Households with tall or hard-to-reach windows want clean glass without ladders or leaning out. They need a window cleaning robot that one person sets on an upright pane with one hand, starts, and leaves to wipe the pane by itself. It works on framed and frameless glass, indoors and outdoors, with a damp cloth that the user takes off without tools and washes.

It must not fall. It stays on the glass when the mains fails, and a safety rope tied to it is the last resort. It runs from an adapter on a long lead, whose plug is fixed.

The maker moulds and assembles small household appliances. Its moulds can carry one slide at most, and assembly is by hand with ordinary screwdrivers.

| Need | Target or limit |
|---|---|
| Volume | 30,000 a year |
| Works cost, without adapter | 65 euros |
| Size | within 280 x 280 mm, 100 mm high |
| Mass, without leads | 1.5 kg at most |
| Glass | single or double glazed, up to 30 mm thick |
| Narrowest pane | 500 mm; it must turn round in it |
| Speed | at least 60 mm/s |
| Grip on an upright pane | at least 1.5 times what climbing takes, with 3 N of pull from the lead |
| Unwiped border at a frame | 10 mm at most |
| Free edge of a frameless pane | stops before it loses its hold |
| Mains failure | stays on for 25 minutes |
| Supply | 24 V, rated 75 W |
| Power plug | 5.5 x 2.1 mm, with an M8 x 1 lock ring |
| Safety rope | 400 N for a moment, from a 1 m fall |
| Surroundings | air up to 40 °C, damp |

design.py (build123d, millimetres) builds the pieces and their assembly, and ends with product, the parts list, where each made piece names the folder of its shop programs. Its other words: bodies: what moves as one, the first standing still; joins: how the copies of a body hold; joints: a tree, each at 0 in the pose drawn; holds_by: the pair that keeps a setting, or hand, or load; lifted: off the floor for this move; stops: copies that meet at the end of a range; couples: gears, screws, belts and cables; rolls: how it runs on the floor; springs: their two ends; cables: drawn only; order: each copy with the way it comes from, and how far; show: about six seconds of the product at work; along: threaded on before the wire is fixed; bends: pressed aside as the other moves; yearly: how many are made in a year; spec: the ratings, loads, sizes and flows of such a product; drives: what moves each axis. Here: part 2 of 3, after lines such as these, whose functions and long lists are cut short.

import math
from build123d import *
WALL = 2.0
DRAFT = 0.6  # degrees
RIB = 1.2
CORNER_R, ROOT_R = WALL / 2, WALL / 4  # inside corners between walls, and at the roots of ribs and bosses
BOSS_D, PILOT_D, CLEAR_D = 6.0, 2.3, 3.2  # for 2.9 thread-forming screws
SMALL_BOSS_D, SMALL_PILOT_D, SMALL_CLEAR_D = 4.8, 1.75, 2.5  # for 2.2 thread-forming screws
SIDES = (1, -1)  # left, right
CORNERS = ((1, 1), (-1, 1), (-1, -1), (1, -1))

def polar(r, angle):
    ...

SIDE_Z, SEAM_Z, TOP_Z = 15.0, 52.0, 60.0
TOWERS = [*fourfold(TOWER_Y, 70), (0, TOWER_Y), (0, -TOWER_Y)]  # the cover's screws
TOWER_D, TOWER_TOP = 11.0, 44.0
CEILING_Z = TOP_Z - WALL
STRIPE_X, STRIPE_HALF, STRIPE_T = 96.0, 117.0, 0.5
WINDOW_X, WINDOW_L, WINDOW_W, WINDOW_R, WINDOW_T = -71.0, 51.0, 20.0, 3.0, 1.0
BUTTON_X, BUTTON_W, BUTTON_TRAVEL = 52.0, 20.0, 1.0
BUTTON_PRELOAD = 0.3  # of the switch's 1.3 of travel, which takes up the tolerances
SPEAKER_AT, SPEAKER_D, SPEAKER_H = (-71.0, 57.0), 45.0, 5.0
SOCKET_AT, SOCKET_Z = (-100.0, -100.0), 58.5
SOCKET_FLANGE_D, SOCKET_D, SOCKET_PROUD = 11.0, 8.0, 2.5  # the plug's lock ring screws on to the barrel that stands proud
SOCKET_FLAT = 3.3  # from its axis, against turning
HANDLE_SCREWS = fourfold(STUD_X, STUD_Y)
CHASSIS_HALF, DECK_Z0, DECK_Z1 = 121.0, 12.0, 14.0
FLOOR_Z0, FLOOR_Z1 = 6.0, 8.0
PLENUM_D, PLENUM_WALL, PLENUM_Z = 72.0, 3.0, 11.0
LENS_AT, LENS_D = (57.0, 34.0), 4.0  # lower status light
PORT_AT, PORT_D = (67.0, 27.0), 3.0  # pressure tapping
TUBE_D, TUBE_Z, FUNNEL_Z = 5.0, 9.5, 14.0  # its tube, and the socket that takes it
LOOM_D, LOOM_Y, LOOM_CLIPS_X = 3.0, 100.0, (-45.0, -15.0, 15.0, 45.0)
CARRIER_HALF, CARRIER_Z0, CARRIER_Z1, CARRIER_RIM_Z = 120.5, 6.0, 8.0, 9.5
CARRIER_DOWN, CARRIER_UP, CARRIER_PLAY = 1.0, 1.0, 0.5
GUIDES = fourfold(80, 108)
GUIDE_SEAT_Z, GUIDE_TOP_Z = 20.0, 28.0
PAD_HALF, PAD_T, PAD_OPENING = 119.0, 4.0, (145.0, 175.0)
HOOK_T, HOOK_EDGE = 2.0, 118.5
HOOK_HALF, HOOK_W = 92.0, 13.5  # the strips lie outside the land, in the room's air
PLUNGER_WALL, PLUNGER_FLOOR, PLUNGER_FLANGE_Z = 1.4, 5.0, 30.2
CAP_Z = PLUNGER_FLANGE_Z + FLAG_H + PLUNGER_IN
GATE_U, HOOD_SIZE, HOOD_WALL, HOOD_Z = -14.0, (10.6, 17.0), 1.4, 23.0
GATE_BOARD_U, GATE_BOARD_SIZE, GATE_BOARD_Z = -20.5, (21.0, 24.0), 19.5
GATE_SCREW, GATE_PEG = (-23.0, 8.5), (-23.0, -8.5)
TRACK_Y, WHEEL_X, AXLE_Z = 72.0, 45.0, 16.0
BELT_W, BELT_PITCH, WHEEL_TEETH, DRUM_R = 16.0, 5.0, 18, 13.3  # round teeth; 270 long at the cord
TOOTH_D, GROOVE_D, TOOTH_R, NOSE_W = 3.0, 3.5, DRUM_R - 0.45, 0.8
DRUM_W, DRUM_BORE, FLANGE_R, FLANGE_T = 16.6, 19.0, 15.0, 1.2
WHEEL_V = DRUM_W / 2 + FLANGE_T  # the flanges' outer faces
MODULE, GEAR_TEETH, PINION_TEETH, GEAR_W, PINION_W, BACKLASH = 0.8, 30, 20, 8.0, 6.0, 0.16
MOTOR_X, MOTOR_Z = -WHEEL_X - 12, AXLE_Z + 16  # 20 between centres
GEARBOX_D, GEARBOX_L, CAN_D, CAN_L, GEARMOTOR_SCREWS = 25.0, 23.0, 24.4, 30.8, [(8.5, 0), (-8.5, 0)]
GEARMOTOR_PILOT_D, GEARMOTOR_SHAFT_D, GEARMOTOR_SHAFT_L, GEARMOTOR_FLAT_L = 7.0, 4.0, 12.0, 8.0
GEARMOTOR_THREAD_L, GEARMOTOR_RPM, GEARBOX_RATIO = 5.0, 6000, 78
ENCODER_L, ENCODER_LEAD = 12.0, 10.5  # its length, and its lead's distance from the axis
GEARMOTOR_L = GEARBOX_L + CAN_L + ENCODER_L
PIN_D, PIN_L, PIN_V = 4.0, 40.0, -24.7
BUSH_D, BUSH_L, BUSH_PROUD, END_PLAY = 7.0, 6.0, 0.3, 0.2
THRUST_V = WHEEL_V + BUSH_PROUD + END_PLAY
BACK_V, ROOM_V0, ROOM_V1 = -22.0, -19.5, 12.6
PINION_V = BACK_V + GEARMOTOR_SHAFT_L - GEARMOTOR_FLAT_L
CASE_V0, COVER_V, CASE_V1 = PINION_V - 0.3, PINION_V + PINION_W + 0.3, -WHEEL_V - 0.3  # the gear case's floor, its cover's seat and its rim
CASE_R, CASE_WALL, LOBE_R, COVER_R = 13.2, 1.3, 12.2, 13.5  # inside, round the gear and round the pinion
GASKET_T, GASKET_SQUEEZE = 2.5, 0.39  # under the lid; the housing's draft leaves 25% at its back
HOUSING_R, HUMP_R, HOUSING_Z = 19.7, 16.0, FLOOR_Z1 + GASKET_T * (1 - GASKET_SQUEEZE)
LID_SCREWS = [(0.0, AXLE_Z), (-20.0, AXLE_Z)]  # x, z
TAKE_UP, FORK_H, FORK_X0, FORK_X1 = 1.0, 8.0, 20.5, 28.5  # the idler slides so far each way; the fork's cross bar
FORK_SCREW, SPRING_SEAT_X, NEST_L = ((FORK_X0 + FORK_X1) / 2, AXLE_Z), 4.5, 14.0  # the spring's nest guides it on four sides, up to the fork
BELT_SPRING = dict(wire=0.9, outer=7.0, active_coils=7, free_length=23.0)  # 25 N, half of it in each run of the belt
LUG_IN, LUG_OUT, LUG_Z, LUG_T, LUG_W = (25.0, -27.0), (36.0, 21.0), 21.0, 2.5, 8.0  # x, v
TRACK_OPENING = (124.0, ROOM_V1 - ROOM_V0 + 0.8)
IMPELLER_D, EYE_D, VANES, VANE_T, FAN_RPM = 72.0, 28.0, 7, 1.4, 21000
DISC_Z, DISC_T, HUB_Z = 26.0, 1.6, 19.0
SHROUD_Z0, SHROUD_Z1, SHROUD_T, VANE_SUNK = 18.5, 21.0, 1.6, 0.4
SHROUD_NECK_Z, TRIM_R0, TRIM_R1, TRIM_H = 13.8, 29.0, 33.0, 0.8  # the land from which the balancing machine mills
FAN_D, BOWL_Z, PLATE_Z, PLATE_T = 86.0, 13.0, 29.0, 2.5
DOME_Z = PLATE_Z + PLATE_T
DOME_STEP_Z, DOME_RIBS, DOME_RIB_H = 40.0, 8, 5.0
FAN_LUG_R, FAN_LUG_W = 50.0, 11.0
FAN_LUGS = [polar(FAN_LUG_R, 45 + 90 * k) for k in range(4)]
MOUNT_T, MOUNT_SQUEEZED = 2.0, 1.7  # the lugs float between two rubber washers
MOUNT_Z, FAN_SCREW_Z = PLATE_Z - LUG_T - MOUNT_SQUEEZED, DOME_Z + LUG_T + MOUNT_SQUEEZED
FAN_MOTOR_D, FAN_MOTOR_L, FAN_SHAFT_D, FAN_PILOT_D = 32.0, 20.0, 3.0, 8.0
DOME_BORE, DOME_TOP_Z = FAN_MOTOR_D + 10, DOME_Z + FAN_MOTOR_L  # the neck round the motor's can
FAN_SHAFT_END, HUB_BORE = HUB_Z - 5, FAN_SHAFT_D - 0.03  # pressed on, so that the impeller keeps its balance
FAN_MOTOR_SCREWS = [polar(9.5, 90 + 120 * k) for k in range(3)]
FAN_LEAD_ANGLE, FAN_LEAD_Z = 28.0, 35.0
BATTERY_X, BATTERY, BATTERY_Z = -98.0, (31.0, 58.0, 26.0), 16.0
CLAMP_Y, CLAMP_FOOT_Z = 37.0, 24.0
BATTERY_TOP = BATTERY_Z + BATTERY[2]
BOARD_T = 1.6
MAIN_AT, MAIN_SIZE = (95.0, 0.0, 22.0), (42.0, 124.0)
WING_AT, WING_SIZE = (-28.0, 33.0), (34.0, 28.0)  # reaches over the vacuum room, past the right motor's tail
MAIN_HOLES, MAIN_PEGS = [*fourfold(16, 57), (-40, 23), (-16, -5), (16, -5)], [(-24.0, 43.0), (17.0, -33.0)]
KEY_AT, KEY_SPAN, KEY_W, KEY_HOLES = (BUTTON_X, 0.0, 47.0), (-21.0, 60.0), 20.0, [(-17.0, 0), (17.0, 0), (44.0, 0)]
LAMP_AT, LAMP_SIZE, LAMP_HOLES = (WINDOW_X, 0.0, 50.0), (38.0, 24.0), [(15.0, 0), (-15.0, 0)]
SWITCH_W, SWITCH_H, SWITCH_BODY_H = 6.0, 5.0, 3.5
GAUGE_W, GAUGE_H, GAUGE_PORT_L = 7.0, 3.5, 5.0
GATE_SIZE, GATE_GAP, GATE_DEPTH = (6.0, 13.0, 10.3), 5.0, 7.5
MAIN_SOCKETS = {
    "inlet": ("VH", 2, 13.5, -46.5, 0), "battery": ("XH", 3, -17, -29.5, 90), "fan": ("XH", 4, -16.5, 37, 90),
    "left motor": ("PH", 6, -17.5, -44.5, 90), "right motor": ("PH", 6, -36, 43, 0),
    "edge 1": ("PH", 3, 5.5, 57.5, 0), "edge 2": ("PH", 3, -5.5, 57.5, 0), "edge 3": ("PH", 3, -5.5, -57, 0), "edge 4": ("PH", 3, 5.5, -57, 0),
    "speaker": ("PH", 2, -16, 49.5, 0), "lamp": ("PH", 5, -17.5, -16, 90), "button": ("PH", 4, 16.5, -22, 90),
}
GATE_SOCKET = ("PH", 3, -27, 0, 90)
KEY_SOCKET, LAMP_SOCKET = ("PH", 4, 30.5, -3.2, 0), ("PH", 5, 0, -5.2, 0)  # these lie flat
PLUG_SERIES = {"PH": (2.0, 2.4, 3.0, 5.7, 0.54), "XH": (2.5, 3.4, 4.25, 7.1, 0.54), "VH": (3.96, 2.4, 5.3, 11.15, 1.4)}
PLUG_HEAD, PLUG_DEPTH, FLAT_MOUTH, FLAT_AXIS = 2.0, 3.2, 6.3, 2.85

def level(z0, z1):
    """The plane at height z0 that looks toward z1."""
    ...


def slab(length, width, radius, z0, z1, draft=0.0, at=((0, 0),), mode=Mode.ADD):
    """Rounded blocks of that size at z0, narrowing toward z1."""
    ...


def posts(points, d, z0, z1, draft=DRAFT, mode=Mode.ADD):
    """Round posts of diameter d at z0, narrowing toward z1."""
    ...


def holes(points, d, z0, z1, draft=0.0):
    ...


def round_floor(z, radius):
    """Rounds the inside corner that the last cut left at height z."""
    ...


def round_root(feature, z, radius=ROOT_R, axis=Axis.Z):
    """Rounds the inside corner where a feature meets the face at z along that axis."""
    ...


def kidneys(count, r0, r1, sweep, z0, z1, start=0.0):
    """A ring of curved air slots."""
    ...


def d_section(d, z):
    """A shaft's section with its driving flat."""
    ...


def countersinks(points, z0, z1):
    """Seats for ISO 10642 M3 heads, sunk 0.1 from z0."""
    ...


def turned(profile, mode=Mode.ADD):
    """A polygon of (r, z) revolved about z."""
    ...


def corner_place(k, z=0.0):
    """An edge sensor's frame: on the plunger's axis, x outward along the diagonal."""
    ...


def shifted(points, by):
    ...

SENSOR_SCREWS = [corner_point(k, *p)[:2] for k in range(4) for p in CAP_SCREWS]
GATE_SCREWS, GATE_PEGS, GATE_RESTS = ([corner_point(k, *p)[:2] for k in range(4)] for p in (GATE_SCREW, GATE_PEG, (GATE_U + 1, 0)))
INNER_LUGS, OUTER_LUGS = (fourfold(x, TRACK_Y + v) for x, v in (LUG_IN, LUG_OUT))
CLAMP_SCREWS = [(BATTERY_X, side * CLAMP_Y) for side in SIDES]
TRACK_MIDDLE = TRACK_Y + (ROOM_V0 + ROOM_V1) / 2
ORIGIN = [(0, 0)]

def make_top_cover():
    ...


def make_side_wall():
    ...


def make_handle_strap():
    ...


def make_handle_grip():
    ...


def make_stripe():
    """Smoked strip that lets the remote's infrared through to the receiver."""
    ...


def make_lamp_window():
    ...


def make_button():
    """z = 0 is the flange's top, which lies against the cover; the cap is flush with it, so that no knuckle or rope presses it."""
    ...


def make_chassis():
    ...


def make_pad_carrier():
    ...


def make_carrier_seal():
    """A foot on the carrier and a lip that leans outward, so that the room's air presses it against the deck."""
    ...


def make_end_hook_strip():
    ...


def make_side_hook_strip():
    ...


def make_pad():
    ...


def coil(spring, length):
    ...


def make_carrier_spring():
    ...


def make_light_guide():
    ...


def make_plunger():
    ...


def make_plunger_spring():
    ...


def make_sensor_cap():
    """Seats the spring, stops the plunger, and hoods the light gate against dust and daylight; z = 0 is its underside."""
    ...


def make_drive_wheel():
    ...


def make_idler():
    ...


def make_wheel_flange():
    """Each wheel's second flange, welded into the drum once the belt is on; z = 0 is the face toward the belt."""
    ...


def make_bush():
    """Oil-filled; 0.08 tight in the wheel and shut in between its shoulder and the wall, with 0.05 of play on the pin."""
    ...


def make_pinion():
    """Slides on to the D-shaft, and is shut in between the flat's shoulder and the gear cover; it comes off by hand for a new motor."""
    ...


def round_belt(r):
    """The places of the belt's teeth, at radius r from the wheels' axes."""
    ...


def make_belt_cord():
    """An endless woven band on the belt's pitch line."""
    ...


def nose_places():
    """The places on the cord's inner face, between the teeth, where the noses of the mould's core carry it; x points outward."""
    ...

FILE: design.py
def make_track_belt():
    cord = make_belt_cord()
    with BuildPart() as belt:
        with BuildSketch():
            SlotCenterToCenter(2 * WHEEL_X, 2 * AXLE_Z)
            SlotCenterToCenter(2 * WHEEL_X, 2 * DRUM_R, mode=Mode.SUBTRACT)
            with Locations(*round_belt(TOOTH_R)):
                Circle(TOOTH_D / 2)
            with Locations(*round_belt(AXLE_Z + 0.2)):  # sipes, which clear water
                Circle(0.7, mode=Mode.SUBTRACT)
            with Locations(*[place * Location((0.05, 0)) for place in nose_places()]):
                Rectangle(1.2, NOSE_W, align=(Align.MAX, Align.CENTER), mode=Mode.SUBTRACT)
        extrude(amount=BELT_W / 2, both=True)
        add(cord, mode=Mode.SUBTRACT)
    return belt.part


def across(v, way):
    """The plane at v along the axles that looks toward way; its x is the robot's, and its y is -way times the height."""
    return Plane((0, v, 0), x_dir=(1, 0, 0), z_dir=(0, way, 0))


def pocket(inset, v0, v1, draft=0.0, mode=Mode.ADD, floor=HOUSING_Z):
    """The track housing's outline, less inset, from v0 to v1."""
    way = math.copysign(1, v1 - v0)
    r = HOUSING_R - inset
    with BuildSketch(across(v0, way)) as outline:
        with Locations((0, -way * (AXLE_Z + r + floor) / 2)):
            Rectangle(2 * (WHEEL_X + r), AXLE_Z + r - floor)
        fillet([v for v in outline.vertices() if v.X > 0 and abs(v.Y) > AXLE_Z], r)
        with Locations((MOTOR_X, -way * MOTOR_Z)):
            Circle(HUMP_R - inset)
    return extrude(outline.sketch, amount=abs(v1 - v0), taper=draft, mode=mode)


def stubs(points, d, v0, v1, draft=DRAFT, mode=Mode.ADD, travel=0.0):
    """Round bosses or holes along the axles, at (x, z), drawn out along x by travel each way."""
    way = math.copysign(1, v1 - v0)
    with BuildSketch(across(v0, way)) as outline:
        with Locations(*[(x, -way * z) for x, z in points]):
            SlotCenterToCenter(2 * travel, d) if travel else Circle(d / 2)
    return extrude(outline.sketch, amount=abs(v1 - v0), taper=draft, mode=mode)


def bores(points, d, v0, v1, draft=0.0, travel=0.0):
    return stubs(points, d, v0, v1, draft, Mode.SUBTRACT, travel)


def fins(points, length, height, v0, v1):
    """Ribs along the axles, at (x, z)."""
    way = math.copysign(1, v1 - v0)
    with BuildSketch(across(v0, way)) as outline:
        with Locations(*[(x, -way * z) for x, z in points]):
            Rectangle(length, height)
    extrude(outline.sketch, amount=abs(v1 - v0), taper=DRAFT)


def pin_seat(axle, mouth, floor, travel=0.0):
    """A blind seat with a lead-in, which lets no air through."""
    bores([axle], PIN_D + 0.06, mouth, floor, 0, travel)
    bores([axle], PIN_D + 0.6, mouth, mouth + math.copysign(0.4, floor - mouth), 45, travel)


def lugs(root, hole):
    """Two screw lugs that reach from the wall at root to their holes."""
    x, v = hole
    way = math.copysign(1, v - root)
    with BuildPart() as tabs:
        fins([(side * x, LUG_Z + LUG_T / 2) for side in SIDES], LUG_W + 0.2, LUG_T + 0.1, root, v + way * LUG_W / 2)
        chamfer(tabs.edges().filter_by(lambda e: abs((e % 0).Z) > 0.9).group_by(Axis.Y)[-1 if way > 0 else 0], 2.2)
        holes([(side * x, v) for side in SIDES], CLEAR_D, LUG_Z - 1, LUG_Z + LUG_T + 1)
    add(tabs.part)


AXLES = DRIVE_AXLE, IDLER_AXLE = [(-WHEEL_X, AXLE_Z), (WHEEL_X, AXLE_Z)]
MOTOR_AXIS = (MOTOR_X, MOTOR_Z)
SPRING_HALF = BELT_SPRING["outer"] / 2 + 0.3  # half the width of its nest


def make_track_housing():
    motor_screws, gear_thrust = shifted(GEARMOTOR_SCREWS, MOTOR_AXIS), -THRUST_V - GEAR_W
    with BuildPart() as pillars:
        stubs(LID_SCREWS, BOSS_D + 1.2, ROOM_V0, ROOM_V1)
        fins([(SPRING_SEAT_X - 1, AXLE_Z)], 2.4, 2 * (SPRING_HALF + 0.8) + WALL, ROOM_V0, SPRING_HALF + 1)
        fins([(SPRING_SEAT_X + NEST_L / 2 - 0.75, AXLE_Z + side * (SPRING_HALF + 0.8)) for side in SIDES], NEST_L + 1.5, WALL, ROOM_V0, SPRING_HALF)
        fins([(SPRING_SEAT_X + NEST_L / 2 - 0.75, AXLE_Z)], NEST_L + 1.5, 1.6, ROOM_V0, -SPRING_HALF)
    with BuildPart() as housing:
        pocket(0, ROOM_V1, BACK_V, DRAFT)
        pocket(WALL, ROOM_V1, ROOM_V0, DRAFT, Mode.SUBTRACT, floor=0)
        fillet([e for e in housing.edges().filter_by_position(Axis.Y, ROOM_V0 - 0.01, ROOM_V0 + 0.01) if e.center().Z > HOUSING_Z + 1], CORNER_R)
        # Greased gear case, which the gear cover and the drive wheel's flange close against the wet belt
        stubs([DRIVE_AXLE], 2 * (CASE_R + CASE_WALL) + 0.2, ROOM_V0, CASE_V1, 1)
        stubs([MOTOR_AXIS], 2 * (HUMP_R - WALL) + 0.4, ROOM_V0, COVER_V)
        case = bores([DRIVE_AXLE], 2 * CASE_R + 0.1, CASE_V1, CASE_V0, 0.9)
        round_root(case, CASE_V0, CASE_WALL / 2, Axis.Y)
        bores([MOTOR_AXIS], 2 * COVER_R + 0.3, CASE_V1, COVER_V)
        bores([MOTOR_AXIS], 2 * LOBE_R, COVER_V, CASE_V0, DRAFT)
        # The drive wheel's pin stands in a hole, the idler's slides in a slot
        stubs([DRIVE_AXLE], BUSH_D, CASE_V0, gear_thrust, 0)
        stubs([DRIVE_AXLE], PIN_D + 4, BACK_V, PIN_V - 1.6)
        pin_seat(DRIVE_AXLE, gear_thrust, PIN_V)
        stubs([IDLER_AXLE], PIN_D + 4, BACK_V, PIN_V - 1.6, travel=TAKE_UP)
        rest = stubs([IDLER_AXLE], PIN_D + 4, ROOM_V0, -ROOM_V1 - END_PLAY, travel=TAKE_UP)
        round_root(rest, ROOM_V0, axis=Axis.Y)
        bores([IDLER_AXLE], PIN_D + 0.9, -ROOM_V1 - END_PLAY, ROOM_V0 - 1, 1, TAKE_UP)
        pin_seat(IDLER_AXLE, ROOM_V0 - 1, PIN_V, TAKE_UP)
        # The gearmotor's face: pilot and two countersunk M3 at 17
        bores([MOTOR_AXIS], GEARMOTOR_PILOT_D + 0.1, CASE_V0, BACK_V)
        bores(motor_screws, CLEAR_D, CASE_V0, BACK_V)
        bores(motor_screws, 6.92, CASE_V0, CASE_V0 - 1.9, 45)
        # Pillars inside the belt's loop take the lid's screws; the front one carries the belt spring's nest
        add(pillars.part)
        round_root(pillars.part, ROOM_V0, 0.4, Axis.Y)
        bores(LID_SCREWS, PILOT_D, ROOM_V1, ROOM_V1 - 9, DRAFT)
        bores(LID_SCREWS, 4, BACK_V, ROOM_V1 - 10.5, DRAFT)
        lugs(BACK_V, LUG_IN)
    return housing.part


def make_track_lid():
    outside, pin_end = ROOM_V1 + WALL, PIN_V + PIN_L + END_PLAY
    with BuildPart() as lid:
        pocket(WALL + 0.2, ROOM_V1, ROOM_V1 - 1.2)  # the tongue that centres it and baffles the seam
        pocket(WALL + 1.4, ROOM_V1, ROOM_V1 - 1.2, mode=Mode.SUBTRACT, floor=0)
        pocket(0, ROOM_V1, outside)
        stubs([DRIVE_AXLE], PIN_D + 4, outside, pin_end + 1.4)
        stubs([DRIVE_AXLE], PIN_D + 4, ROOM_V1, THRUST_V)
        pin_seat(DRIVE_AXLE, THRUST_V, pin_end)
        stubs([IDLER_AXLE], PIN_D + 4, outside, pin_end + 1.4, travel=TAKE_UP)
        pin_seat(IDLER_AXLE, ROOM_V1, pin_end, TAKE_UP)
        fins([(SPRING_SEAT_X + NEST_L / 2 + 0.5, AXLE_Z)], NEST_L - 1, 1.6, ROOM_V1, SPRING_HALF)  # closes the spring's nest
        bores(LID_SCREWS, CLEAR_D, ROOM_V1, outside)
        bores([FORK_SCREW], CLEAR_D, ROOM_V1, outside, 0, TAKE_UP)  # the screw's collar covers this slot
        lugs(outside, LUG_OUT)
    return lid.part


def make_gear_cover():
    """Lies on the gear case's ledge, under the drive wheel's flange; the lid holds it down by its fin."""
    shaft_end = BACK_V + GEARMOTOR_SHAFT_L + 0.4
    with BuildPart() as cover:
        with BuildSketch(across(COVER_V, 1)) as outline:
            with Locations((MOTOR_X, -MOTOR_Z)):
                Circle(COVER_R)
            with Locations((-WHEEL_X, -AXLE_Z)):
                Circle(CASE_R, mode=Mode.SUBTRACT)
            fillet([v for v in outline.vertices() if v.X > MOTOR_X - COVER_R / 2 and -v.Y < MOTOR_Z - 1], 0.6)
        extrude(amount=CASE_V1 - COVER_V)
        stubs([MOTOR_AXIS], GEARMOTOR_SHAFT_D + 3.2, CASE_V1, shaft_end + 1.2, 0)
        bores([MOTOR_AXIS], GEARMOTOR_SHAFT_D + 0.6, COVER_V, shaft_end)
        fins([(MOTOR_X, MOTOR_Z + 6.5)], 14, WALL, CASE_V1, ROOM_V1)
    return cover.part


def wheel_room(mode=Mode.SUBTRACT):
    """The room between the arms of the idler's fork."""
    with BuildSketch(Plane.YZ.offset(WHEEL_X + FORK_H)) as mouth:
        with Locations((0, AXLE_Z)):
            Rectangle(2 * THRUST_V + 0.15, 2 * FORK_H)
    return extrude(mouth.sketch, amount=FORK_X1 - WHEEL_X - FORK_H, taper=DRAFT, mode=mode)


def make_idler_fork():
    """Carries the idler's pin. The belt spring pushes it until the belt is taut, and a screw through the lid then clamps it."""
    with BuildPart() as fork:
        for way in SIDES:
            with BuildSketch(across(0, way)) as outline:
                with Locations((FORK_X0, -way * AXLE_Z)):
                    Rectangle(WHEEL_X + FORK_H / 2 + 0.2 - FORK_X0, FORK_H + 0.2, align=(Align.MIN, Align.CENTER))
                fillet(outline.vertices().group_by(Axis.X)[-1], FORK_H / 2 - 0.5)
            extrude(amount=ROOM_V1, taper=DRAFT)
        wheel_room()
        bores([IDLER_AXLE], PIN_D + 0.1, -ROOM_V1, ROOM_V1)
        bores([IDLER_AXLE], PIN_D + 0.7, ROOM_V1, ROOM_V1 - 0.4, 45)
        bores([FORK_SCREW], PILOT_D, ROOM_V1, ROOM_V1 - 7.5, DRAFT)
        bores([FORK_SCREW], 4.4, -ROOM_V1, ROOM_V1 - 9, DRAFT)
    return fork.part


def make_belt_spring():
    return coil(BELT_SPRING, FORK_X0 - SPRING_SEAT_X)


def make_track_gasket():
    with BuildPart() as gasket:
        slab(TRACK_OPENING[0] + 7.4, TRACK_OPENING[1] + 6.2, 3, 0, GASKET_T)
        slab(TRACK_OPENING[0] + 1, TRACK_OPENING[1], 1, 0, GASKET_T, mode=Mode.SUBTRACT)
    return gasket.part


# ---- fan, all

def shroud_face(r):
    """The height of the shroud's inner cone at radius r."""
    return SHROUD_Z0 + (SHROUD_Z1 - SHROUD_Z0) * (2 * r - EYE_D) / (IMPELLER_D - EYE_D)


def vanes(thickness):
    """Backward swept vanes that hang from the disc and end in the shroud's grooves."""
    with BuildPart() as blades:
        with BuildSketch(level(DISC_Z, 0)):
            for k in range(VANES):
                line = [polar(r, 360 / VANES * k + sweep) for r, sweep in ((EYE_D / 2 + 3, 0), (26, 42), (IMPELLER_D / 2 - 1.8, 72))]
                SlotArc(Edge.make_three_point_arc(*line), thickness)
        extrude(amount=DISC_Z - SHROUD_Z0 + 1, taper=DRAFT)
        turned([(0, 0), (40, 0), (40, shroud_face(40) - VANE_SUNK), (0, shroud_face(0) - VANE_SUNK)], Mode.SUBTRACT)
    return blades.part


def make_impeller():
    top = DISC_Z + DISC_T
    with BuildPart() as impeller:
        turned([(0, HUB_Z), (3.1, HUB_Z), (3.6, DISC_Z - 1.5), (5.5, DISC_Z), (IMPELLER_D / 2, DISC_Z), (IMPELLER_D / 2, top), (0, top)])
        add(vanes(VANE_T))
        round_floor(DISC_Z, DISC_T / 2)
        extrude(d_section(HUB_BORE, HUB_Z), amount=top - HUB_Z, mode=Mode.SUBTRACT)
    return impeller.part


def make_impeller_shroud():
    eye, rim = EYE_D / 2, IMPELLER_D / 2
    under = lambda r, more=0.0: (r, shroud_face(r) - SHROUD_T - more)
    trim = [under(TRIM_R0 - 0.5), under(TRIM_R0, TRIM_H), under(TRIM_R1, TRIM_H), under(TRIM_R1 + 0.5)]
    with BuildPart() as shroud:
        turned([(eye - 0.1, SHROUD_NECK_Z), (eye + 1.3, SHROUD_NECK_Z), under(eye + 1.4), *trim, under(rim), (rim, SHROUD_Z1),
                (eye + 1, shroud_face(eye + 1)), (eye, SHROUD_Z0 - 1)])
        add(vanes(VANE_T + 0.04), mode=Mode.SUBTRACT)  # the seven grooves centre it on the vanes
    return shroud.part


def fan_lugs(z0, z1):
    with BuildSketch(Plane.XY.offset(z0)) as tabs:
        with PolarLocations(FAN_LUG_R - 5, 4, 45):
            SlotCenterToCenter(10, FAN_LUG_W)
        Circle(FAN_D / 2 - 1, mode=Mode.SUBTRACT)
        with Locations(*FAN_LUGS):
            Circle(BOSS_D / 2 + 0.4, mode=Mode.SUBTRACT)
    extrude(tabs.sketch, amount=z1 - z0)


def make_fan_bowl():
    with BuildPart() as bowl:
        posts(ORIGIN, FAN_D, PLATE_Z, BOWL_Z, 1)
        fillet(bowl.edges().sort_by(Axis.Z)[0], CORNER_R + WALL)
        holes(ORIGIN, FAN_D - 2 * WALL, PLATE_Z, BOWL_Z + WALL, 1)
        round_floor(BOWL_Z + WALL, CORNER_R)
        holes(ORIGIN, EYE_D + 3.5, BOWL_Z, BOWL_Z + WALL)
        fan_lugs(PLATE_Z - LUG_T, PLATE_Z)
    return bowl.part


def make_fan_plate():
    spigot = FAN_D - 2 * WALL - 0.4
    with BuildPart() as plate:
        posts(ORIGIN, spigot, PLATE_Z - 1, DOME_Z + 1, 0)
        holes(ORIGIN, spigot - 2.6, PLATE_Z - 1, DOME_Z + 1)
        posts(ORIGIN, FAN_D, PLATE_Z, DOME_Z, 0)
        fan_lugs(PLATE_Z, DOME_Z)
        posts(ORIGIN, FAN_MOTOR_D + 3.4, DOME_Z, DOME_Z + 1.5, 0)
        holes(ORIGIN, FAN_MOTOR_D + 0.4, DOME_Z, DOME_Z + 1.5)
        kidneys(6, 31.5, 38.5, 38, PLATE_Z, DOME_Z)
        holes(ORIGIN, FAN_PILOT_D + 0.1, PLATE_Z, DOME_Z)
        countersinks(FAN_MOTOR_SCREWS, PLATE_Z, DOME_Z)
    return plate.part


def lead_notch(mode=Mode.SUBTRACT):
    with BuildSketch(Plane.XY.offset(DOME_Z)) as notch:
        with PolarLocations(FAN_D / 2, 1, FAN_LEAD_ANGLE):
            Rectangle(10, 5.4)
    return extrude(notch.sketch, amount=FAN_LEAD_Z + 2.2 - DOME_Z, taper=3, mode=mode)


def make_fan_dome():
    """Leads all of the fan's air inward, between ribs that take out its swirl, and up along the motor's can, which it cools."""
    ceiling, mouth_r = DOME_STEP_Z - WALL, CORNER_R + WALL
    r0, r1 = DOME_BORE / 2 + mouth_r + 1, (FAN_D - WALL) / 2
    with BuildPart() as ribs:
        with BuildSketch(level(ceiling + WALL / 2, 0)):
            with PolarLocations((r0 + r1) / 2, DOME_RIBS):
                Rectangle(r1 - r0, RIB + 0.2)
        extrude(amount=DOME_RIB_H + WALL / 2, taper=DRAFT)
    with BuildPart() as dome:
        posts(ORIGIN, FAN_D, DOME_Z, DOME_STEP_Z, 1)
        neck = posts(ORIGIN, DOME_BORE + 2 * WALL, DOME_STEP_Z, DOME_TOP_Z, 1)
        round_root(neck, DOME_STEP_Z, CORNER_R)
        holes(ORIGIN, FAN_D - 2 * WALL, DOME_Z, ceiling, 1)
        round_floor(ceiling, CORNER_R)
        holes(ORIGIN, DOME_BORE, ceiling, DOME_TOP_Z, 1)
        round_floor(ceiling, mouth_r)
        add(ribs.part)
        fan_lugs(DOME_Z, DOME_Z + LUG_T)
        lead_notch()
    return dome.part


def washer(outer, inner, thickness):
    with BuildPart() as ring:
        posts(ORIGIN, outer, 0, thickness, 0)
        holes(ORIGIN, inner, 0, thickness)
    return ring.part


def make_fan_gasket():
    return washer(PLENUM_D + 2 * PLENUM_WALL + 1, PLENUM_D - 1, 3)


def make_fan_mount():
    return washer(BOSS_D + 6.4, BOSS_D + 0.3, MOUNT_T)



def make_battery_pad():
    with BuildPart() as pad:
        slab(BATTERY[0] - 4, BATTERY[1] - 4, 2, 0, 3)
    return pad.part


def make_battery_clamp():
    feet = [(0, side * CLAMP_Y) for side in SIDES]
    with BuildPart() as clamp:
        slab(16, 2 * CLAMP_Y + 14, 7, BATTERY_TOP, BATTERY_TOP + WALL)
        slab(RIB + 0.2, 2 * CLAMP_Y, 0, BATTERY_TOP + WALL, BATTERY_TOP + WALL + 3, 1, [(side * 5.5, 0) for side in SIDES])
        posts(feet, 10.6, BATTERY_TOP, CLAMP_FOOT_Z)
        holes(feet, 7.2, BATTERY_TOP + WALL, CLAMP_FOOT_Z + WALL, DRAFT)
        holes(feet, CLEAR_D, CLAMP_FOOT_Z, CLAMP_FOOT_Z + WALL)
    return clamp.part


def make_pressure_tube():
    """Silicone, stretched over the sensor's port before the board goes in, and 0.1 tight in the chassis' socket."""
    return washer(TUBE_D, PORT_D - 0.2, MAIN_AT[2] - GAUGE_H - TUBE_Z)


def make_main_board():
    with BuildPart() as board:
        with BuildSketch() as outline:
            Rectangle(*MAIN_SIZE)
            with Locations(WING_AT):
                Rectangle(*WING_SIZE)
            fillet(outline.vertices(), 3)
        extrude(amount=BOARD_T)
        holes(MAIN_HOLES, CLEAR_D, 0, BOARD_T)
        holes(MAIN_PEGS, SMALL_CLEAR_D, 0, BOARD_T)
    return board.part


def make_button_board():
    with BuildPart() as board:
        slab(KEY_SPAN[1] - KEY_SPAN[0], KEY_W, 2, 0, BOARD_T, at=[(sum(KEY_SPAN) / 2, 0)])
        holes(KEY_HOLES, SMALL_CLEAR_D, 0, BOARD_T)
    return board.part


def make_lamp_board():
    with BuildPart() as board:
        slab(*LAMP_SIZE, 2, 0, BOARD_T)
        holes(LAMP_HOLES, SMALL_CLEAR_D, 0, BOARD_T)
    return board.part


def make_gate_board():
    with BuildPart() as board:
        slab(*GATE_BOARD_SIZE, 3, 0, BOARD_T, at=[(GATE_BOARD_U, 0)])
        holes([GATE_SCREW, GATE_PEG], SMALL_CLEAR_D, 0, BOARD_T)
    return board.part



def cross_recess(top, d):
    for size in ((d, d / 4), (d / 4, d)):
        slab(*size, 0, top, top - d * 0.45, mode=Mode.SUBTRACT)


def make_tapping_screw(d, length, collar=0.0):
    head, high = 1.9 * d, 0.83 * d
    rim = [(collar / 2, 0), (collar / 2, 0.8), (head / 2, 0.8)] if collar else [(head / 2, 0)]
    with BuildPart() as screw:
        turned([(0, -length), (0.1 * d, -length), (d / 2, 0.8 * d - length), (d / 2, 0), *rim, (head / 2, 0.58 * high), (0.62 * d, high), (0, high)])
        cross_recess(high, d)
    return screw.part


def make_countersunk_screw(length):
    """ISO 10642 M3."""
    with BuildPart() as screw:
        turned([(0, -length), (1.2, -length), (1.5, 0.3 - length), (1.5, -1.86), (3.36, 0), (0, 0)])
        with BuildSketch():
            RegularPolygon(1, 6, major_radius=False)
        extrude(amount=-1.3, mode=Mode.SUBTRACT)
    return screw.part


def make_axle_pin():
    with BuildPart() as pin:
        posts(ORIGIN, PIN_D, 0, PIN_L, 0)
        chamfer(pin.edges().filter_by(GeomType.CIRCLE), 0.4)
    return pin.part


def make_gearmotor():
    """The face is z = 0, the shaft points to +z and the encoder's terminal block stands toward +y."""
    with BuildPart() as motor:
        posts(ORIGIN, GEARBOX_D, 0, -GEARBOX_L, 0)
        posts(ORIGIN, CAN_D, -GEARBOX_L, ENCODER_L - GEARMOTOR_L, 0)
        posts(ORIGIN, CAN_D - 2, ENCODER_L - GEARMOTOR_L, -GEARMOTOR_L, 0)
        slab(14, 5, 0, -GEARMOTOR_L, ENCODER_L - GEARMOTOR_L - 4, at=[(0, ENCODER_LEAD)])
        posts(ORIGIN, GEARMOTOR_PILOT_D, 0, 2.5, 0)
        holes(ORIGIN, GEARMOTOR_SHAFT_D + 0.06, 2.5, -8)
        holes(GEARMOTOR_SCREWS, 3, 0, -GEARMOTOR_THREAD_L)
    return motor.part


def make_gearmotor_shaft():
    shoulder = GEARMOTOR_SHAFT_L - GEARMOTOR_FLAT_L
    with BuildPart() as shaft:
        posts(ORIGIN, GEARMOTOR_SHAFT_D, -7.9, shoulder, 0)
        extrude(d_section(GEARMOTOR_SHAFT_D, shoulder), amount=GEARMOTOR_FLAT_L)
        chamfer(shaft.faces().sort_by(Axis.Z)[-1].edges(), 0.3)
    return shaft.part


def make_fan_motor():
    """The face is z = 0 and the shaft points down."""
    with BuildPart() as motor:
        posts(ORIGIN, FAN_MOTOR_D, 0, FAN_MOTOR_L, 0)
        chamfer(motor.edges().sort_by(Axis.Z)[-1], 1.5)
        posts(ORIGIN, FAN_PILOT_D, 0, -1.5, 0)
        holes(ORIGIN, FAN_SHAFT_D + 0.06, -1.5, 6)
        holes(ORIGIN, 16.2, 6, FAN_MOTOR_L - 3)
        holes(FAN_MOTOR_SCREWS, 3, 0, 5)
    return motor.part


def make_fan_rotor():
    shoulder = DISC_Z + DISC_T - DOME_Z
    with BuildPart() as rotor:
        posts(ORIGIN, 16, 6.1, FAN_MOTOR_L - 3.1, 0)
        posts(ORIGIN, FAN_SHAFT_D, 6.1, shoulder, 0)
        posts(ORIGIN, 2 * FAN_SHAFT_D, shoulder, shoulder + 2, 0)
        extrude(d_section(FAN_SHAFT_D, FAN_SHAFT_END - DOME_Z), amount=shoulder - FAN_SHAFT_END + DOME_Z)
        chamfer(rotor.faces().sort_by(Axis.Z)[0].edges(), 0.3)
    return rotor.part


def make_impeller_nut():
    """ISO 10511 M3, self-locking."""
    with BuildPart() as nut:
        with BuildSketch():
            RegularPolygon(2.75, 6, major_radius=False)
        extrude(amount=2.4)
        posts(ORIGIN, 5.2, 2.4, 4, 14)
        holes(ORIGIN, FAN_SHAFT_D, 0, 4)
    return nut.part


def make_battery():
    with BuildPart() as pack:
        slab(BATTERY[0], BATTERY[1], 2, 0, BATTERY[2])
        fillet(pack.faces().sort_by(Axis.Z)[-1].edges(), 1.5)
    return pack.part


def make_speaker():
    """The rim is z = 0 and the magnet lies below."""
    r = SPEAKER_D / 2
    with BuildPart() as speaker:
        turned([(0, -1.5), (r - 3, -1.5), (r - 1, 0), (r, 0), (r, -2.5), (10, -3.5), (10, -SPEAKER_H), (0, -SPEAKER_H)])
    return speaker.part


def make_power_socket():
    """z = 0 is the flange's seat; the plug's lock ring takes the thread above the flange."""
    r, top = SOCKET_D / 2, TOP_Z + SOCKET_PROUD - SOCKET_Z
    with BuildPart() as socket:
        turned([(0, -13), (3.25, -13), (3.25, -8), (r, -8), (r, 0), (SOCKET_FLANGE_D / 2, 0), (SOCKET_FLANGE_D / 2, 1), (r, 1), (r, top - 0.4), (r - 0.4, top),
                (2.85, top), (2.85, top - 9), (1, top - 9), (1, top - 1.5), (0, top - 1.5)])
        slab(SOCKET_D, 2, 0, -8, 0, at=[(0, SOCKET_FLAT + 1)], mode=Mode.SUBTRACT)
    return socket.part


def make_socket_nut():
    with BuildPart() as nut:
        with BuildSketch():
            RegularPolygon(6.5, 6, major_radius=False)
            Circle(4, mode=Mode.SUBTRACT)
        extrude(amount=4)
    return nut.part


def make_switch():
    with BuildPart() as body:
        slab(SWITCH_W, SWITCH_W, 0.5, 0, SWITCH_BODY_H)
        holes(ORIGIN, 3.6, SWITCH_BODY_H, 1.5 - BUTTON_TRAVEL)
    return body.part


def make_switch_stem():
    with BuildPart() as stem:
        posts(ORIGIN, 3.5, 1.5, SWITCH_H - BUTTON_PRELOAD, 0)
    return stem.part


def make_pressure_sensor():
    """Its pads are z = 0 and its port points down."""
    with BuildPart() as sensor:
        slab(GAUGE_W, GAUGE_W, 0.5, 0, -GAUGE_H)
        posts(ORIGIN, PORT_D, -GAUGE_H, -GAUGE_H - GAUGE_PORT_L, 0)
        chamfer(sensor.edges().sort_by(Axis.Z)[0], 0.4)
        holes(ORIGIN, 1.2, -GAUGE_H - GAUGE_PORT_L, -1.5)
    return sensor.part


def make_light_gate():
    """Slotted photo-interrupter; its pins are z = 0."""
    across_slot, along, height = GATE_SIZE
    with BuildPart() as gate:
        slab(across_slot, along, 0.3, 0, height)
        slab(across_slot + 1, GATE_GAP, 0, height, height - GATE_DEPTH, mode=Mode.SUBTRACT)
    return gate.part


def make_plug(series, poles):
    """A JST plug; z = 0 is the mouth of its socket, and the rib on its head keys it."""
    pitch, more, thickness, _, offset = PLUG_SERIES[series]
    length = (poles - 1) * pitch + more
    with BuildPart() as plug:
        slab(length, thickness, 0, 0, -PLUG_DEPTH)
        slab(length + 1.4, thickness + 1, 0, 0, PLUG_HEAD)
        slab(length / 2, 1, 0, 0, PLUG_HEAD, at=[(0, thickness / 2 + 0.6)])
        slab(0.9, 2 * offset + 0.9, 0, -PLUG_DEPTH, -0.2, at=[((k - (poles - 1) / 2) * pitch, 0) for k in range(poles)], mode=Mode.SUBTRACT)
    return plug.part


# ---- places

FLIP = Rot(180, 0, 0)
MESH_ANGLE = math.degrees(math.atan2(MOTOR_Z - AXLE_Z, MOTOR_X + WHEEL_X))
PINION_SPIN = MESH_ANGLE + 180 + (MESH_ANGLE * GEAR_TEETH + 180) / PINION_TEETH  # a gap faces the wheel's tooth
BUSHES = [(axle, v) for axle, back in ((DRIVE_AXLE, WHEEL_V + GEAR_W), (IDLER_AXLE, WHEEL_V)) for v in (-back - BUSH_PROUD, WHEEL_V + BUSH_PROUD - BUSH_L)]
KEY_TOP = KEY_AT[2] + BOARD_T


def module(side):
    """A track module's frame: the left one has its motor at the rear, the right one at the front."""
    return Location((0, side * TRACK_Y, 0), (0, 0, 90 - 90 * side))


def on_track(side, axis, v, spin=0.0):
    """A place at (x, z) in a track module, with its z pointing outward along the axles."""
    return module(side) * Location((axis[0], v, axis[1]), (-90, 0, 0)) * Rot(0, 0, -spin)


def at(points, z):
    return [Location((x, y, z)) for x, y in points]


def upright_plug(board, socket, pin=0.0):
    """The mouth of an upright socket on its board, that many pitches from its middle."""
    series, _, x, y, turn = socket
    pitch, _, _, height, offset = PLUG_SERIES[series]
    return board * Location((x, y, BOARD_T + height), (0, 0, turn)) * Location((pin * pitch, -offset, 0))


def main_plug(name, pin=0.0):
    return upright_plug(Location(MAIN_AT), MAIN_SOCKETS[name], pin)


def flat_plug(board, socket):
    """The mouth of a socket that lies on its board."""
    _, _, x, y, turn = socket
    return board * Location((x, y, BOARD_T + FLAT_AXIS), (0, 0, turn)) * Location((0, -FLAT_MOUTH, 0), (90, 0, 0))


GATE_PLUGS = [upright_plug(corner_place(k, GATE_BOARD_Z), GATE_SOCKET) for k in range(4)]
KEY_PLUG, LAMP_PLUG = flat_plug(Location(KEY_AT), KEY_SOCKET), flat_plug(Location(LAMP_AT), LAMP_SOCKET)

if __name__ == "__main__":
    top_cover, side_wall, chassis = make_top_cover(), make_side_wall(), make_chassis()
    handle_strap, handle_grip, button = make_handle_strap(), make_handle_grip(), make_button()
    stripe, lamp_window, light_guide = make_stripe(), make_lamp_window(), make_light_guide()
    pad_carrier, carrier_seal, carrier_spring, pad = make_pad_carrier(), make_carrier_seal(), make_carrier_spring(), make_pad()
    end_hook_strip, side_hook_strip = make_end_hook_strip(), make_side_hook_strip()
    plunger, plunger_spring, sensor_cap = make_plunger(), make_plunger_spring(), make_sensor_cap()
    track_housing, track_lid, track_gasket, gear_cover = make_track_housing(), make_track_lid(), make_track_gasket(), make_gear_cover()
    wheel_flange, idler_fork, belt_spring = make_wheel_flange(), make_idler_fork(), make_belt_spring()
    drive_wheel, idler, bush, pinion, track_belt = make_drive_wheel(), make_idler(), make_bush(), make_pinion(), make_track_belt()
    gearmotor, gearmotor_shaft, axle_pin, belt_cord = make_gearmotor(), make_gearmotor_shaft(), make_axle_pin(), make_belt_cord()
    impeller, impeller_shroud, fan_motor, fan_rotor = make_impeller(), make_impeller_shroud(), make_fan_motor(), make_fan_rotor()
    fan_bowl, fan_plate, fan_dome, fan_gasket, fan_mount = make_fan_bowl(), make_fan_plate(), make_fan_dome(), make_fan_gasket(), make_fan_mount()
    battery, battery_pad, battery_clamp = make_battery(), make_battery_pad(), make_battery_clamp()
    main_board, button_board, lamp_board, gate_board = make_main_board(), make_button_board(), make_lamp_board(), make_gate_board()

    speaker, power_socket, socket_nut = make_speaker(), make_power_socket(), make_socket_nut()
    switch, switch_stem, pressure_sensor, pressure_tube = make_switch(), make_switch_stem(), make_pressure_sensor(), make_pressure_tube()
    short_screw, middle_screw, long_screw = (make_tapping_screw(2.9, length) for length in (9.5, 13, 16))
    small_screw, corner_screw, collar_screw = make_tapping_screw(2.2, 6.5), make_tapping_screw(2.2, 9.5), make_tapping_screw(2.9, 8, 9.5)
    gearmotor_screw, motor_screw, impeller_nut, light_gate = make_countersunk_screw(8), make_countersunk_screw(6), make_impeller_nut(), make_light_gate()
    inlet_plug, battery_plug, fan_plug = make_plug("VH", 2), make_plug("XH", 3), make_plug("XH", 4)
    speaker_plug, edge_plug, signal_plug, lamp_plug, motor_plug = (make_plug("PH", poles) for poles in (2, 3, 4, 5, 6))

    assembly = Compound(children=[
        Location() * chassis,  # Chassis-1
        Location() * side_wall,  # Side wall-1
        Location() * top_cover,  # Top cover-1
        Location((0, 0, TOP_Z)) * handle_strap,  # Handle strap-1
        Location((0, 0, TOP_Z)) * handle_grip,  # Handle grip-1
        Location((0, 0, TOP_Z - STRIPE_T)) * stripe,  # Stripe-1
        Location((WINDOW_X, 0, TOP_Z - WINDOW_T)) * lamp_window,  # Lamp window-1
        Location((BUTTON_X, 0, CEILING_Z)) * button,  # Button-1
        *[place * FLIP * middle_screw for place in at(TOWERS, TOWER_TOP - WALL)],  # Cover screw
        *[place * FLIP * long_screw for place in at(HANDLE_SCREWS, CEILING_Z - 1)],  # Handle screw
        Location((*SPEAKER_AT, CEILING_Z)) * speaker,  # Speaker-1
        Location((*SOCKET_AT, SOCKET_Z)) * power_socket,  # Power socket-1
        Location((*SOCKET_AT, SOCKET_Z - WALL - 4)) * socket_nut,  # Socket nut-1
        Location(KEY_AT) * button_board,  # Button board-1
        Location((BUTTON_X, 0, KEY_TOP)) * switch,  # Switch-1
        Location((BUTTON_X, 0, KEY_TOP)) * switch_stem,  # Switch stem-1
        *[place * FLIP * small_screw for place in at(shifted(KEY_HOLES, KEY_AT), KEY_AT[2])],  # Button board screw
        Location(LAMP_AT) * lamp_board,  # Lamp board-1
        *[place * FLIP * small_screw for place in at(shifted(LAMP_HOLES, LAMP_AT), LAMP_AT[2])],  # Lamp board screw

        Location() * pad_carrier,  # Pad carrier-1
        Location((0, 0, CARRIER_Z1)) * carrier_seal,  # Carrier seal-1
        *[place * carrier_spring for place in at(GUIDES, CARRIER_Z1)],  # Carrier spring
        *[place * collar_screw for place in at(GUIDES, GUIDE_TOP_Z + CARRIER_DOWN)],  # Carrier screw
        *[Location((side * (HOOK_EDGE - HOOK_W / 2), 0, PAD_T), (0, 0, -90 * side)) * end_hook_strip for side in SIDES],  # End hook strip
        *[Location((0, side * (HOOK_EDGE - HOOK_W / 2), PAD_T), (0, 0, 90 - 90 * side)) * side_hook_strip for side in SIDES],  # Side hook strip
        Location() * pad,  # Pad-1

        *[corner_place(k) * plunger for k in range(4)],  # Plunger
        *[corner_place(k, PLUNGER_FLOOR) * plunger_spring for k in range(4)],  # Plunger spring
        *[corner_place(k, CAP_Z) * sensor_cap for k in range(4)],  # Sensor cap
        *[place * corner_screw for place in at(SENSOR_SCREWS, CAP_Z + WALL)],  # Sensor screw
        *[corner_place(k, GATE_BOARD_Z) * gate_board for k in range(4)],  # Gate board
        *[corner_place(k, GATE_BOARD_Z + BOARD_T) * Location((GATE_U, 0, 0)) * light_gate for k in range(4)],  # Light gate
        *[place * small_screw for place in at(GATE_SCREWS, GATE_BOARD_Z + BOARD_T)],  # Gate board screw

        *[module(side) * track_housing for side in SIDES],  # Track housing
        *[module(side) * track_lid for side in SIDES],  # Track lid
        *[module(side) * gear_cover for side in SIDES],  # Gear cover
        *[module(side) * idler_fork for side in SIDES],  # Idler fork
        *[module(side) * Location((SPRING_SEAT_X, 0, AXLE_Z), (0, 90, 0)) * belt_spring for side in SIDES],  # Belt spring
        *[Location((0, side * TRACK_MIDDLE, FLOOR_Z1)) * track_gasket for side in SIDES],  # Track gasket
        *[on_track(side, (0, AXLE_Z), 0) * track_belt for side in SIDES],  # Track belt
        *[on_track(side, (0, AXLE_Z), 0) * belt_cord for side in SIDES],  # Belt cord
        *[on_track(side, DRIVE_AXLE, -DRUM_W / 2) * drive_wheel for side in SIDES],  # Drive wheel
        *[on_track(side, IDLER_AXLE, -DRUM_W / 2) * idler for side in SIDES],  # Idler
        *[on_track(side, axle, DRUM_W / 2) * wheel_flange for side in SIDES for axle in AXLES],  # Wheel flange
        *[on_track(side, axle, v) * bush for side in SIDES for axle, v in BUSHES],  # Bush
        *[on_track(side, axle, PIN_V) * axle_pin for side in SIDES for axle in AXLES],  # Axle pin
        *[on_track(side, MOTOR_AXIS, BACK_V, 180) * gearmotor for side in SIDES],  # Gearmotor
        *[on_track(side, MOTOR_AXIS, BACK_V, PINION_SPIN) * gearmotor_shaft for side in SIDES],  # Gearmotor shaft
        *[on_track(side, MOTOR_AXIS, PINION_V, PINION_SPIN) * pinion for side in SIDES],  # Pinion
        *[on_track(side, hole, CASE_V0 - 0.1) * gearmotor_screw for side in SIDES for hole in shifted(GEARMOTOR_SCREWS, MOTOR_AXIS)],  # Gearmotor screw
        *[on_track(side, hole, ROOM_V1 + WALL) * short_screw for side in SIDES for hole in LID_SCREWS],  # Lid screw
        *[on_track(side, FORK_SCREW, ROOM_V1 + WALL) * collar_screw for side in SIDES],  # Fork screw
        *[place * short_screw for place in at(INNER_LUGS + OUTER_LUGS, LUG_Z + LUG_T)],  # Lug screw

        Location((0, 0, PLENUM_Z)) * fan_gasket,  # Fan gasket-1
        *[place * fan_mount for z in (MOUNT_Z, FAN_SCREW_Z - MOUNT_T) for place in at(FAN_LUGS, z)],  # Fan mount
        Location() * fan_bowl,  # Fan bowl-1
        Location() * fan_plate,  # Fan plate-1
        Location() * fan_dome,  # Fan dome-1
        Location() * impeller,  # Impeller-1
        Location() * impeller_shroud,  # Impeller shroud-1
        Location((0, 0, DOME_Z)) * fan_motor,  # Fan motor-1
        Location((0, 0, DOME_Z)) * fan_rotor,  # Fan rotor-1
        Location((0, 0, HUB_Z)) * FLIP * impeller_nut,  # Impeller nut-1
        *[place * FLIP * motor_screw for place in at(FAN_MOTOR_SCREWS, PLATE_Z + 0.1)],  # Fan motor screw
        *[place * collar_screw for place in at(FAN_LUGS, FAN_SCREW_Z)],  # Fan screw

        Location((BATTERY_X, 0, DECK_Z1)) * battery_pad,  # Battery pad-1
        Location((BATTERY_X, 0, BATTERY_Z)) * battery,  # Battery-1
        Location((BATTERY_X, 0, 0)) * battery_clamp,  # Battery clamp-1
        *[place * short_screw for place in at(CLAMP_SCREWS, CLAMP_FOOT_Z + WALL)],  # Clamp screw
        Location(MAIN_AT) * main_board,  # Main board-1
        *[place * short_screw for place in at(shifted(MAIN_HOLES, MAIN_AT), MAIN_AT[2] + BOARD_T)],  # Main board screw
        Location((*PORT_AT, MAIN_AT[2])) * pressure_sensor,  # Pressure sensor-1
        Location((*PORT_AT, TUBE_Z)) * pressure_tube,  # Pressure tube-1
        Location((*LENS_AT, 0)) * light_guide,  # Light guide-1

        main_plug("inlet") * inlet_plug,  # Inlet plug-1
        main_plug("battery") * battery_plug,  # Battery plug-1
        main_plug("fan") * fan_plug,  # Fan plug-1
        main_plug("speaker") * speaker_plug,  # Speaker plug-1
        *[main_plug(name) * motor_plug for name in ("left motor", "right motor")],  # Motor plug
        *[place * edge_plug for place in (*(main_plug(f"edge {k}") for k in range(1, 5)), *GATE_PLUGS)],  # Edge plug
        *[place * signal_plug for place in (main_plug("button"), KEY_PLUG)],  # Signal plug
        *[place * lamp_plug for place in (main_plug("lamp"), LAMP_PLUG)],  # Lamp plug
    ])


# ---- looms, all

COLOURS = PLUS, MINUS, SENSE, *_ = [f"{colour} plastic" for colour in ("#b02020", "black", "white", "#e0b020", "#3060c0", "#2c8c3c")]


def tail(plug, reach=-PLUG_HEAD - 0.5):
    """The point where a lead is crimped in its plug, or that far beyond the plug's head."""
    return tuple((plug * Location((0, 0, PLUG_HEAD + reach))).position)


def over(name, z, pin=0.0):
    """The point at height z over a plug of the main board."""
    return (*tail(main_plug(name, pin))[:2], z)


def wire(name, d, finish, *corners, pin=0.0, aside=(0, 0), bundle_d=0.0):
    """A wire from the main board's plug of that name along these corners, each rounded to 3.3 diameters; aside: its place in a bundle."""
    way = [Vector(p) for p in (tail(main_plug(name, pin)), *corners)]
    runs = [(b - a).normalized() for a, b in zip(way, way[1:])]
    aside = Vector(aside)
    points = [(way[0] + aside, runs[0])]
    for corner, before, after in zip(way[1:], runs, runs[1:]):
        turn = before.get_angle(after)
        back = 3.3 * max(d, bundle_d) * math.tan(math.radians(turn) / 2)
        points.append((corner - before * back + aside, before))
        aside = aside.rotate(Axis((0, 0, 0), before.cross(after)), turn)
        points.append((corner + after * back + aside, after))
    points.append((way[-1] + aside, runs[-1]))
    return {"d": d, "finish": finish, "through": [["frame", [round(v, 2) for v in p], [round(v, 3) for v in run]] for p, run in points]}


def loom(name, *corners):
    """A bundle with a wire for each pole of its plug."""
    poles = MAIN_SOCKETS[name][1]
    d = {3: 1.3, 4: 1.2, 5: 1.0, 6: 0.9}[poles]
    return [wire(name, d, COLOURS[k], *corners, aside=polar((LOOM_D - d) / 2, 360 / poles * k), bundle_d=LOOM_D) for k in range(poles)]


def inlet_wire(pin, finish):
    x, _, z = start = over("inlet", SOCKET_LEAD_Z, pin)
    y = SOCKET_AT[1] - 2.5 * pin
    return wire("inlet", 1.8, finish, start, (x - 10, -62 - pin, z), (x - 20, -86 - pin, z), (72 + pin, y, z), (SOCKET_AT[0] + 3, y, z), pin=pin)


def battery_wire(pin, finish):
    _, y, z = start = over("battery", 53, pin)
    low = BATTERY_Z + 15 + 2.5 * pin
    return wire("battery", 1.5, finish, start, (50, y - 4, z), (-50, y - 4, z), (BATTERY_LEAD_X, y - 11, z), (BATTERY_LEAD_X, y - 11, low), (BATTERY_LEAD_X, -BATTERY[1] / 2, low), pin=pin)


def speaker_wire(pin, finish):
    y, z = SPEAKER_AT[1] - 2 * pin, SPEAKER_LEAD_Z
    return wire("speaker", 1, finish, over("speaker", z, pin), (55, y - 22, z), (-30, y - 22, z), (-50, y, z), (SPEAKER_AT[0] + 10, y, z), pin=pin)


def encoder_lead(side, reach=0.0):
    """The point where a gearmotor's lead leaves its encoder, or that far beyond."""
    return tuple((module(side) * Location((MOTOR_X, BACK_V - GEARMOTOR_L - reach, MOTOR_Z + ENCODER_LEAD))).position)


def edge_loom(k):
    name, (sx, sy), z = f"edge {k + 1}", CORNERS[k], EDGE_LEAD_Z
    x, y, _ = end = tail(GATE_PLUGS[k])
    clips = [(84, sy * 80, z), (72, sy * 98, 30), (54, sy * LOOM_Y, DECK_Z1 + 3), (-54, sy * LOOM_Y, DECK_Z1 + 3), (-72, sy * 92, z)]
    return loom(name, over(name, z), *(clips if sx < 0 else []), (x, y, z), end)


# Supply rails
#   16.8 V, 0.44 A from a BQ24650 charger on the inlet, which precharges, ends the charge and watches the thermistor by itself; it draws 0.35 A.
#     The controller pauses it by its MPPSET pin while a gearmotor takes over 0.25 A, so that the adapter gives 73 W at most.
#   14.8 V, 650 mAh from the battery: battery loom (plus, thermistor, minus), a diode and a MOSFET to the bus.
#     The live bus latches the MOSFET on, so the battery takes over at once and stays on through a reset of the controller.
#     It lets go only on a long shutdown signal or under 11 V; the pack then gives 30 uA, which it bears for two years.
#   5 V, 1 A from a converter on the bus, for the audio amplifier; 3.3 V, 0.3 A from a regulator on it, for the logic and sensors; 0.1 A from the bus.
# Loads and inputs
#   Fan, 1.8 A and 2.1 A peak: its own driver, on the bus; fan loom (bus, ground, PWM, speed), JST XH, 3 A. An undriven PWM line means full speed.
#   Each gearmotor, 0.25 A: a DRV8870 bridge, which limits it to 0.35 A by a shunt that the controller reads too; motor loom (2 motor, 2 supply, 2 Hall), JST PH, 2 A.
#     At rest the bridge shorts the windings, and drives back any creep that the encoder counts.
#   Each light gate, 12 mA: a controller input; edge loom (3.3 V, signal, ground). It is lit on glass, so dirt, a dead lamp or an open wire reads as an edge.
#   Start and pause button, infrared receiver: controller inputs; button loom. A press stops and brakes both tracks, and the fan runs on.
#   Upper lamps, 14 mA: controller outputs; lamp loom (3 colours, 2 grounds), whose five poles keep it out of the button's socket. Speaker, 1 W: PAM8302; speaker loom.
#   Pressure sensor, gyroscope and lower lamps are on the main board.
SOCKET_LEAD_Z, BATTERY_LEAD_X, SPEAKER_LEAD_Z = SOCKET_Z - 11.5, BATTERY_X + 11.5, CEILING_Z - 4.4
KEY_LEAD_Z, MOTOR_LEAD_Z, EDGE_LEAD_Z = tail(KEY_PLUG)[2], MOTOR_Z + ENCODER_LEAD, 42.0
SERVICE_LOOP = [(x, y, KEY_LEAD_Z) for x, y in ((101, -58), (100, -94), (74, -94), (82.5, -56))]  # lets the cover tilt up to be unplugged
CABLES = [
    inlet_wire(-0.5, PLUS), inlet_wire(0.5, MINUS),
    battery_wire(-1, PLUS), battery_wire(0, SENSE), battery_wire(1, MINUS),
    *loom("fan", over("fan", 43), (*polar(56, FAN_LEAD_ANGLE), FAN_LEAD_Z), (*polar(FAN_MOTOR_D / 2, FAN_LEAD_ANGLE), FAN_LEAD_Z)),
    *loom("left motor", over("left motor", 47), (40, -44, 47), (20, -44, MOTOR_LEAD_Z), encoder_lead(1, 28), encoder_lead(1)),
    *loom("right motor", over("right motor", MOTOR_LEAD_Z), encoder_lead(-1, 6), encoder_lead(-1)),
    *[lead for k in range(4) for lead in edge_loom(k)],
    *loom("lamp", over("lamp", 48), (25, -36, 48), (-30, -36, 48.5), (-50, -26, 49.5), tail(LAMP_PLUG, 11), tail(LAMP_PLUG)),
    *loom("button", over("button", KEY_LEAD_Z), *SERVICE_LOOP, tail(KEY_PLUG)),
    speaker_wire(-0.5, PLUS), speaker_wire(0.5, MINUS),
]


def made(name, material, finish, **more):
    return {name: {"folder": name.lower().replace(" ", "_"), "material": material, "finish": finish, **more}}


def bought(name, what, **more):
    return {name: {"bought": what, **more}}


def copies(name, *numbers):
    """The copies with these numbers, or with one number, all up to it."""
    return [f"{name}-{k}" for k in (numbers if len(numbers) > 1 else range(1, numbers[0] + 1))]


def put(what, way=None, travel=0):
    step = {"put": [what] if isinstance(what, str) else what}
    return {**step, "from": list(way), "travel": travel} if way else step


def tapped(points, depth):
    return [{"male": False, "d": 3, "pitch": 0.5, "from": [x, y, 0], "to": [x, y, depth]} for x, y in points]


UP, DOWN = (0, 0, 1), (0, 0, -1)
TRACKS = ((1, "left", 1), (2, "right", -1))  # copy, name, side
WHITE, GREY, BLACK, SILVER = "#f4f4f6 plastic", "#cfcfcb plastic", "#17171a plastic", "#b9bcc4 paint"
SMOKED, FOAM = "#1d1c24 plastic", "#222222 rubber"
GEARMOTOR = f"DC gear motor 25GA-370, 24 V 5 W, {GEARMOTOR_RPM} rpm geared {GEARBOX_RATIO}:1, with Hall encoder"
FAN_MOTOR = f"brushless motor 32 x 20, 12 to 24 V 50 W, {FAN_RPM} rpm, with speed-regulating driver, two ball bearings and an M3 shaft end"
SWITCH = "soft tactile switch 6 x 6 x 5, 1.3 travel, 3.5 N, with its own spring"
POWER_SOCKET = "screw-lock DC jack 5.5 x 2.1, 24 V 5 A, M8 x 1 with a flat, for a plug with a lock ring"
COLLAR_SCREW = dict(what="collar-head thread-forming screw 2.9 x 8, collar 9.5", material="steel", finish="zinc steel", grams=1,
                    threads=[{"male": True, "d": 2.9, "pitch": -1.3, "from": [0, 0, 0], "to": [0, 0, -8]}])
WHEEL_SPEED = round(GEARMOTOR_RPM * 6 / GEARBOX_RATIO * PINION_TEETH / GEAR_TEETH)  # degrees a second: 77 mm/s


def track_steps(n, name, side):
    out, back, first = (0, side, 0), (0, -side, 0), 4 * n - 3
    wheel = lambda what, k: {"group": f"{name} {what.lower()}", "steps": [put(f"{what}-{n}"), put(f"Bush-{k}", back, 10), put(f"Bush-{k + 1}", out, 10)]}
    belt = {"group": f"{name} belt", "steps": [put(f"Belt cord-{n}"), put(f"Track belt-{n}", out, 20)]}
    wheel_set = {"group": f"{name} wheel set", "steps": [
        put(f"@{name} belt"), put(f"@{name} drive wheel", back, 25), put(f"@{name} idler", back, 25), put(copies("Wheel flange", 2 * n - 1, 2 * n), out, 10),
        {"put": [f"Idler fork-{n}"], "path": [[-22 * side, 0, 0], [0, 30 * side, 0]]}]}
    return [wheel("Drive wheel", first), wheel("Idler", first + 2), belt, wheel_set, {"group": f"{name} track", "steps": [
        put(f"Track housing-{n}"),
        put([f"Gearmotor-{n}", f"Gearmotor shaft-{n}"], back, 20),
        put(copies("Gearmotor screw", 2 * n - 1, 2 * n), out, 45),
        put(f"Pinion-{n}", out, 35),
        put(f"Gear cover-{n}", out, 30),
        put(f"@{name} wheel set", out, 40),
        put(copies("Axle pin", 2 * n - 1, 2 * n), out, 45),
        put(f"Belt spring-{n}", out, 20),
        put(f"Track lid-{n}", out, 15),
        put(copies("Lid screw", 2 * n - 1, 2 * n), out, 15),
        put(f"Fork screw-{n}", out, 15)]}]


def corner_steps(k):
    """One edge sensor; one hand holds the cap down on its spring while the other drives the two screws."""
    return [put(f"@gate board {k}", UP, 25), put(f"Gate board screw-{k}", UP, 25), put(f"Plunger-{k}", UP, 40), put(f"Plunger spring-{k}", UP, 40),
            put(f"Sensor cap-{k}", UP, 25), put(copies("Sensor screw", 2 * k - 1, 2 * k), UP, 20)]


# Forces
#   The vanes' tips run at 75 m/s: 3.4 kPa shut off, and 2.4 kPa after all losses at the 4 l/s that leak through the cloth, for 43 W.
#   Inside the land's middle line (0.0394 m2) that presses the robot on with 95 N: 68 on the tracks, 23 on the pad, 4 on the plungers.
#   Climbing takes 28 N (weight 13, pad 12, lead 3); the drives give 56 N rated and 70 N at their current limit, and the belts grip with 54 N.
#   Turning on an upright pane takes 0.36 N m of a track's rated 0.4, at a friction of 1.
#   On the battery the fan is slowed to 16.5 W and 1.3 kPa; with 1.7 W for the rest, 9.6 Wh last 32 minutes. The pad then holds 8 N, and the belts grip with 25 N.
#   Of the 16 N that hang on it, the other 8 fall to the gearing of 117:1, whose drag holds 14 N without current; the bridges hold the rest of the grip.
product = {
    "name": "Window cleaning robot",
    "yearly": 30000,
    "pieces": {
        **made("Chassis", "PC-ABS", BLACK),
        **made("Side wall", "ABS", GREY),
        **made("Top cover", "ABS", WHITE),
        **made("Handle strap", "PC-ABS", SILVER),
        **made("Handle grip", "PC-ABS", SILVER),
        **made("Stripe", "PC", SMOKED),
        **made("Lamp window", "PC", SMOKED),
        **made("Button", "ABS", WHITE),
        **made("Light guide", "PC", "clear"),
        **made("Pad carrier", "ABS", "#e6e6e2 plastic"),
        **made("Carrier seal", "rubber EPDM", "black rubber"),
        **made("Carrier spring", "stainless steel 304", "stainless steel"),
        **made("End hook strip", "fabric", "black fabric"),  # both strips are self-adhesive nylon hook tape
        **made("Side hook strip", "fabric", "black fabric"),
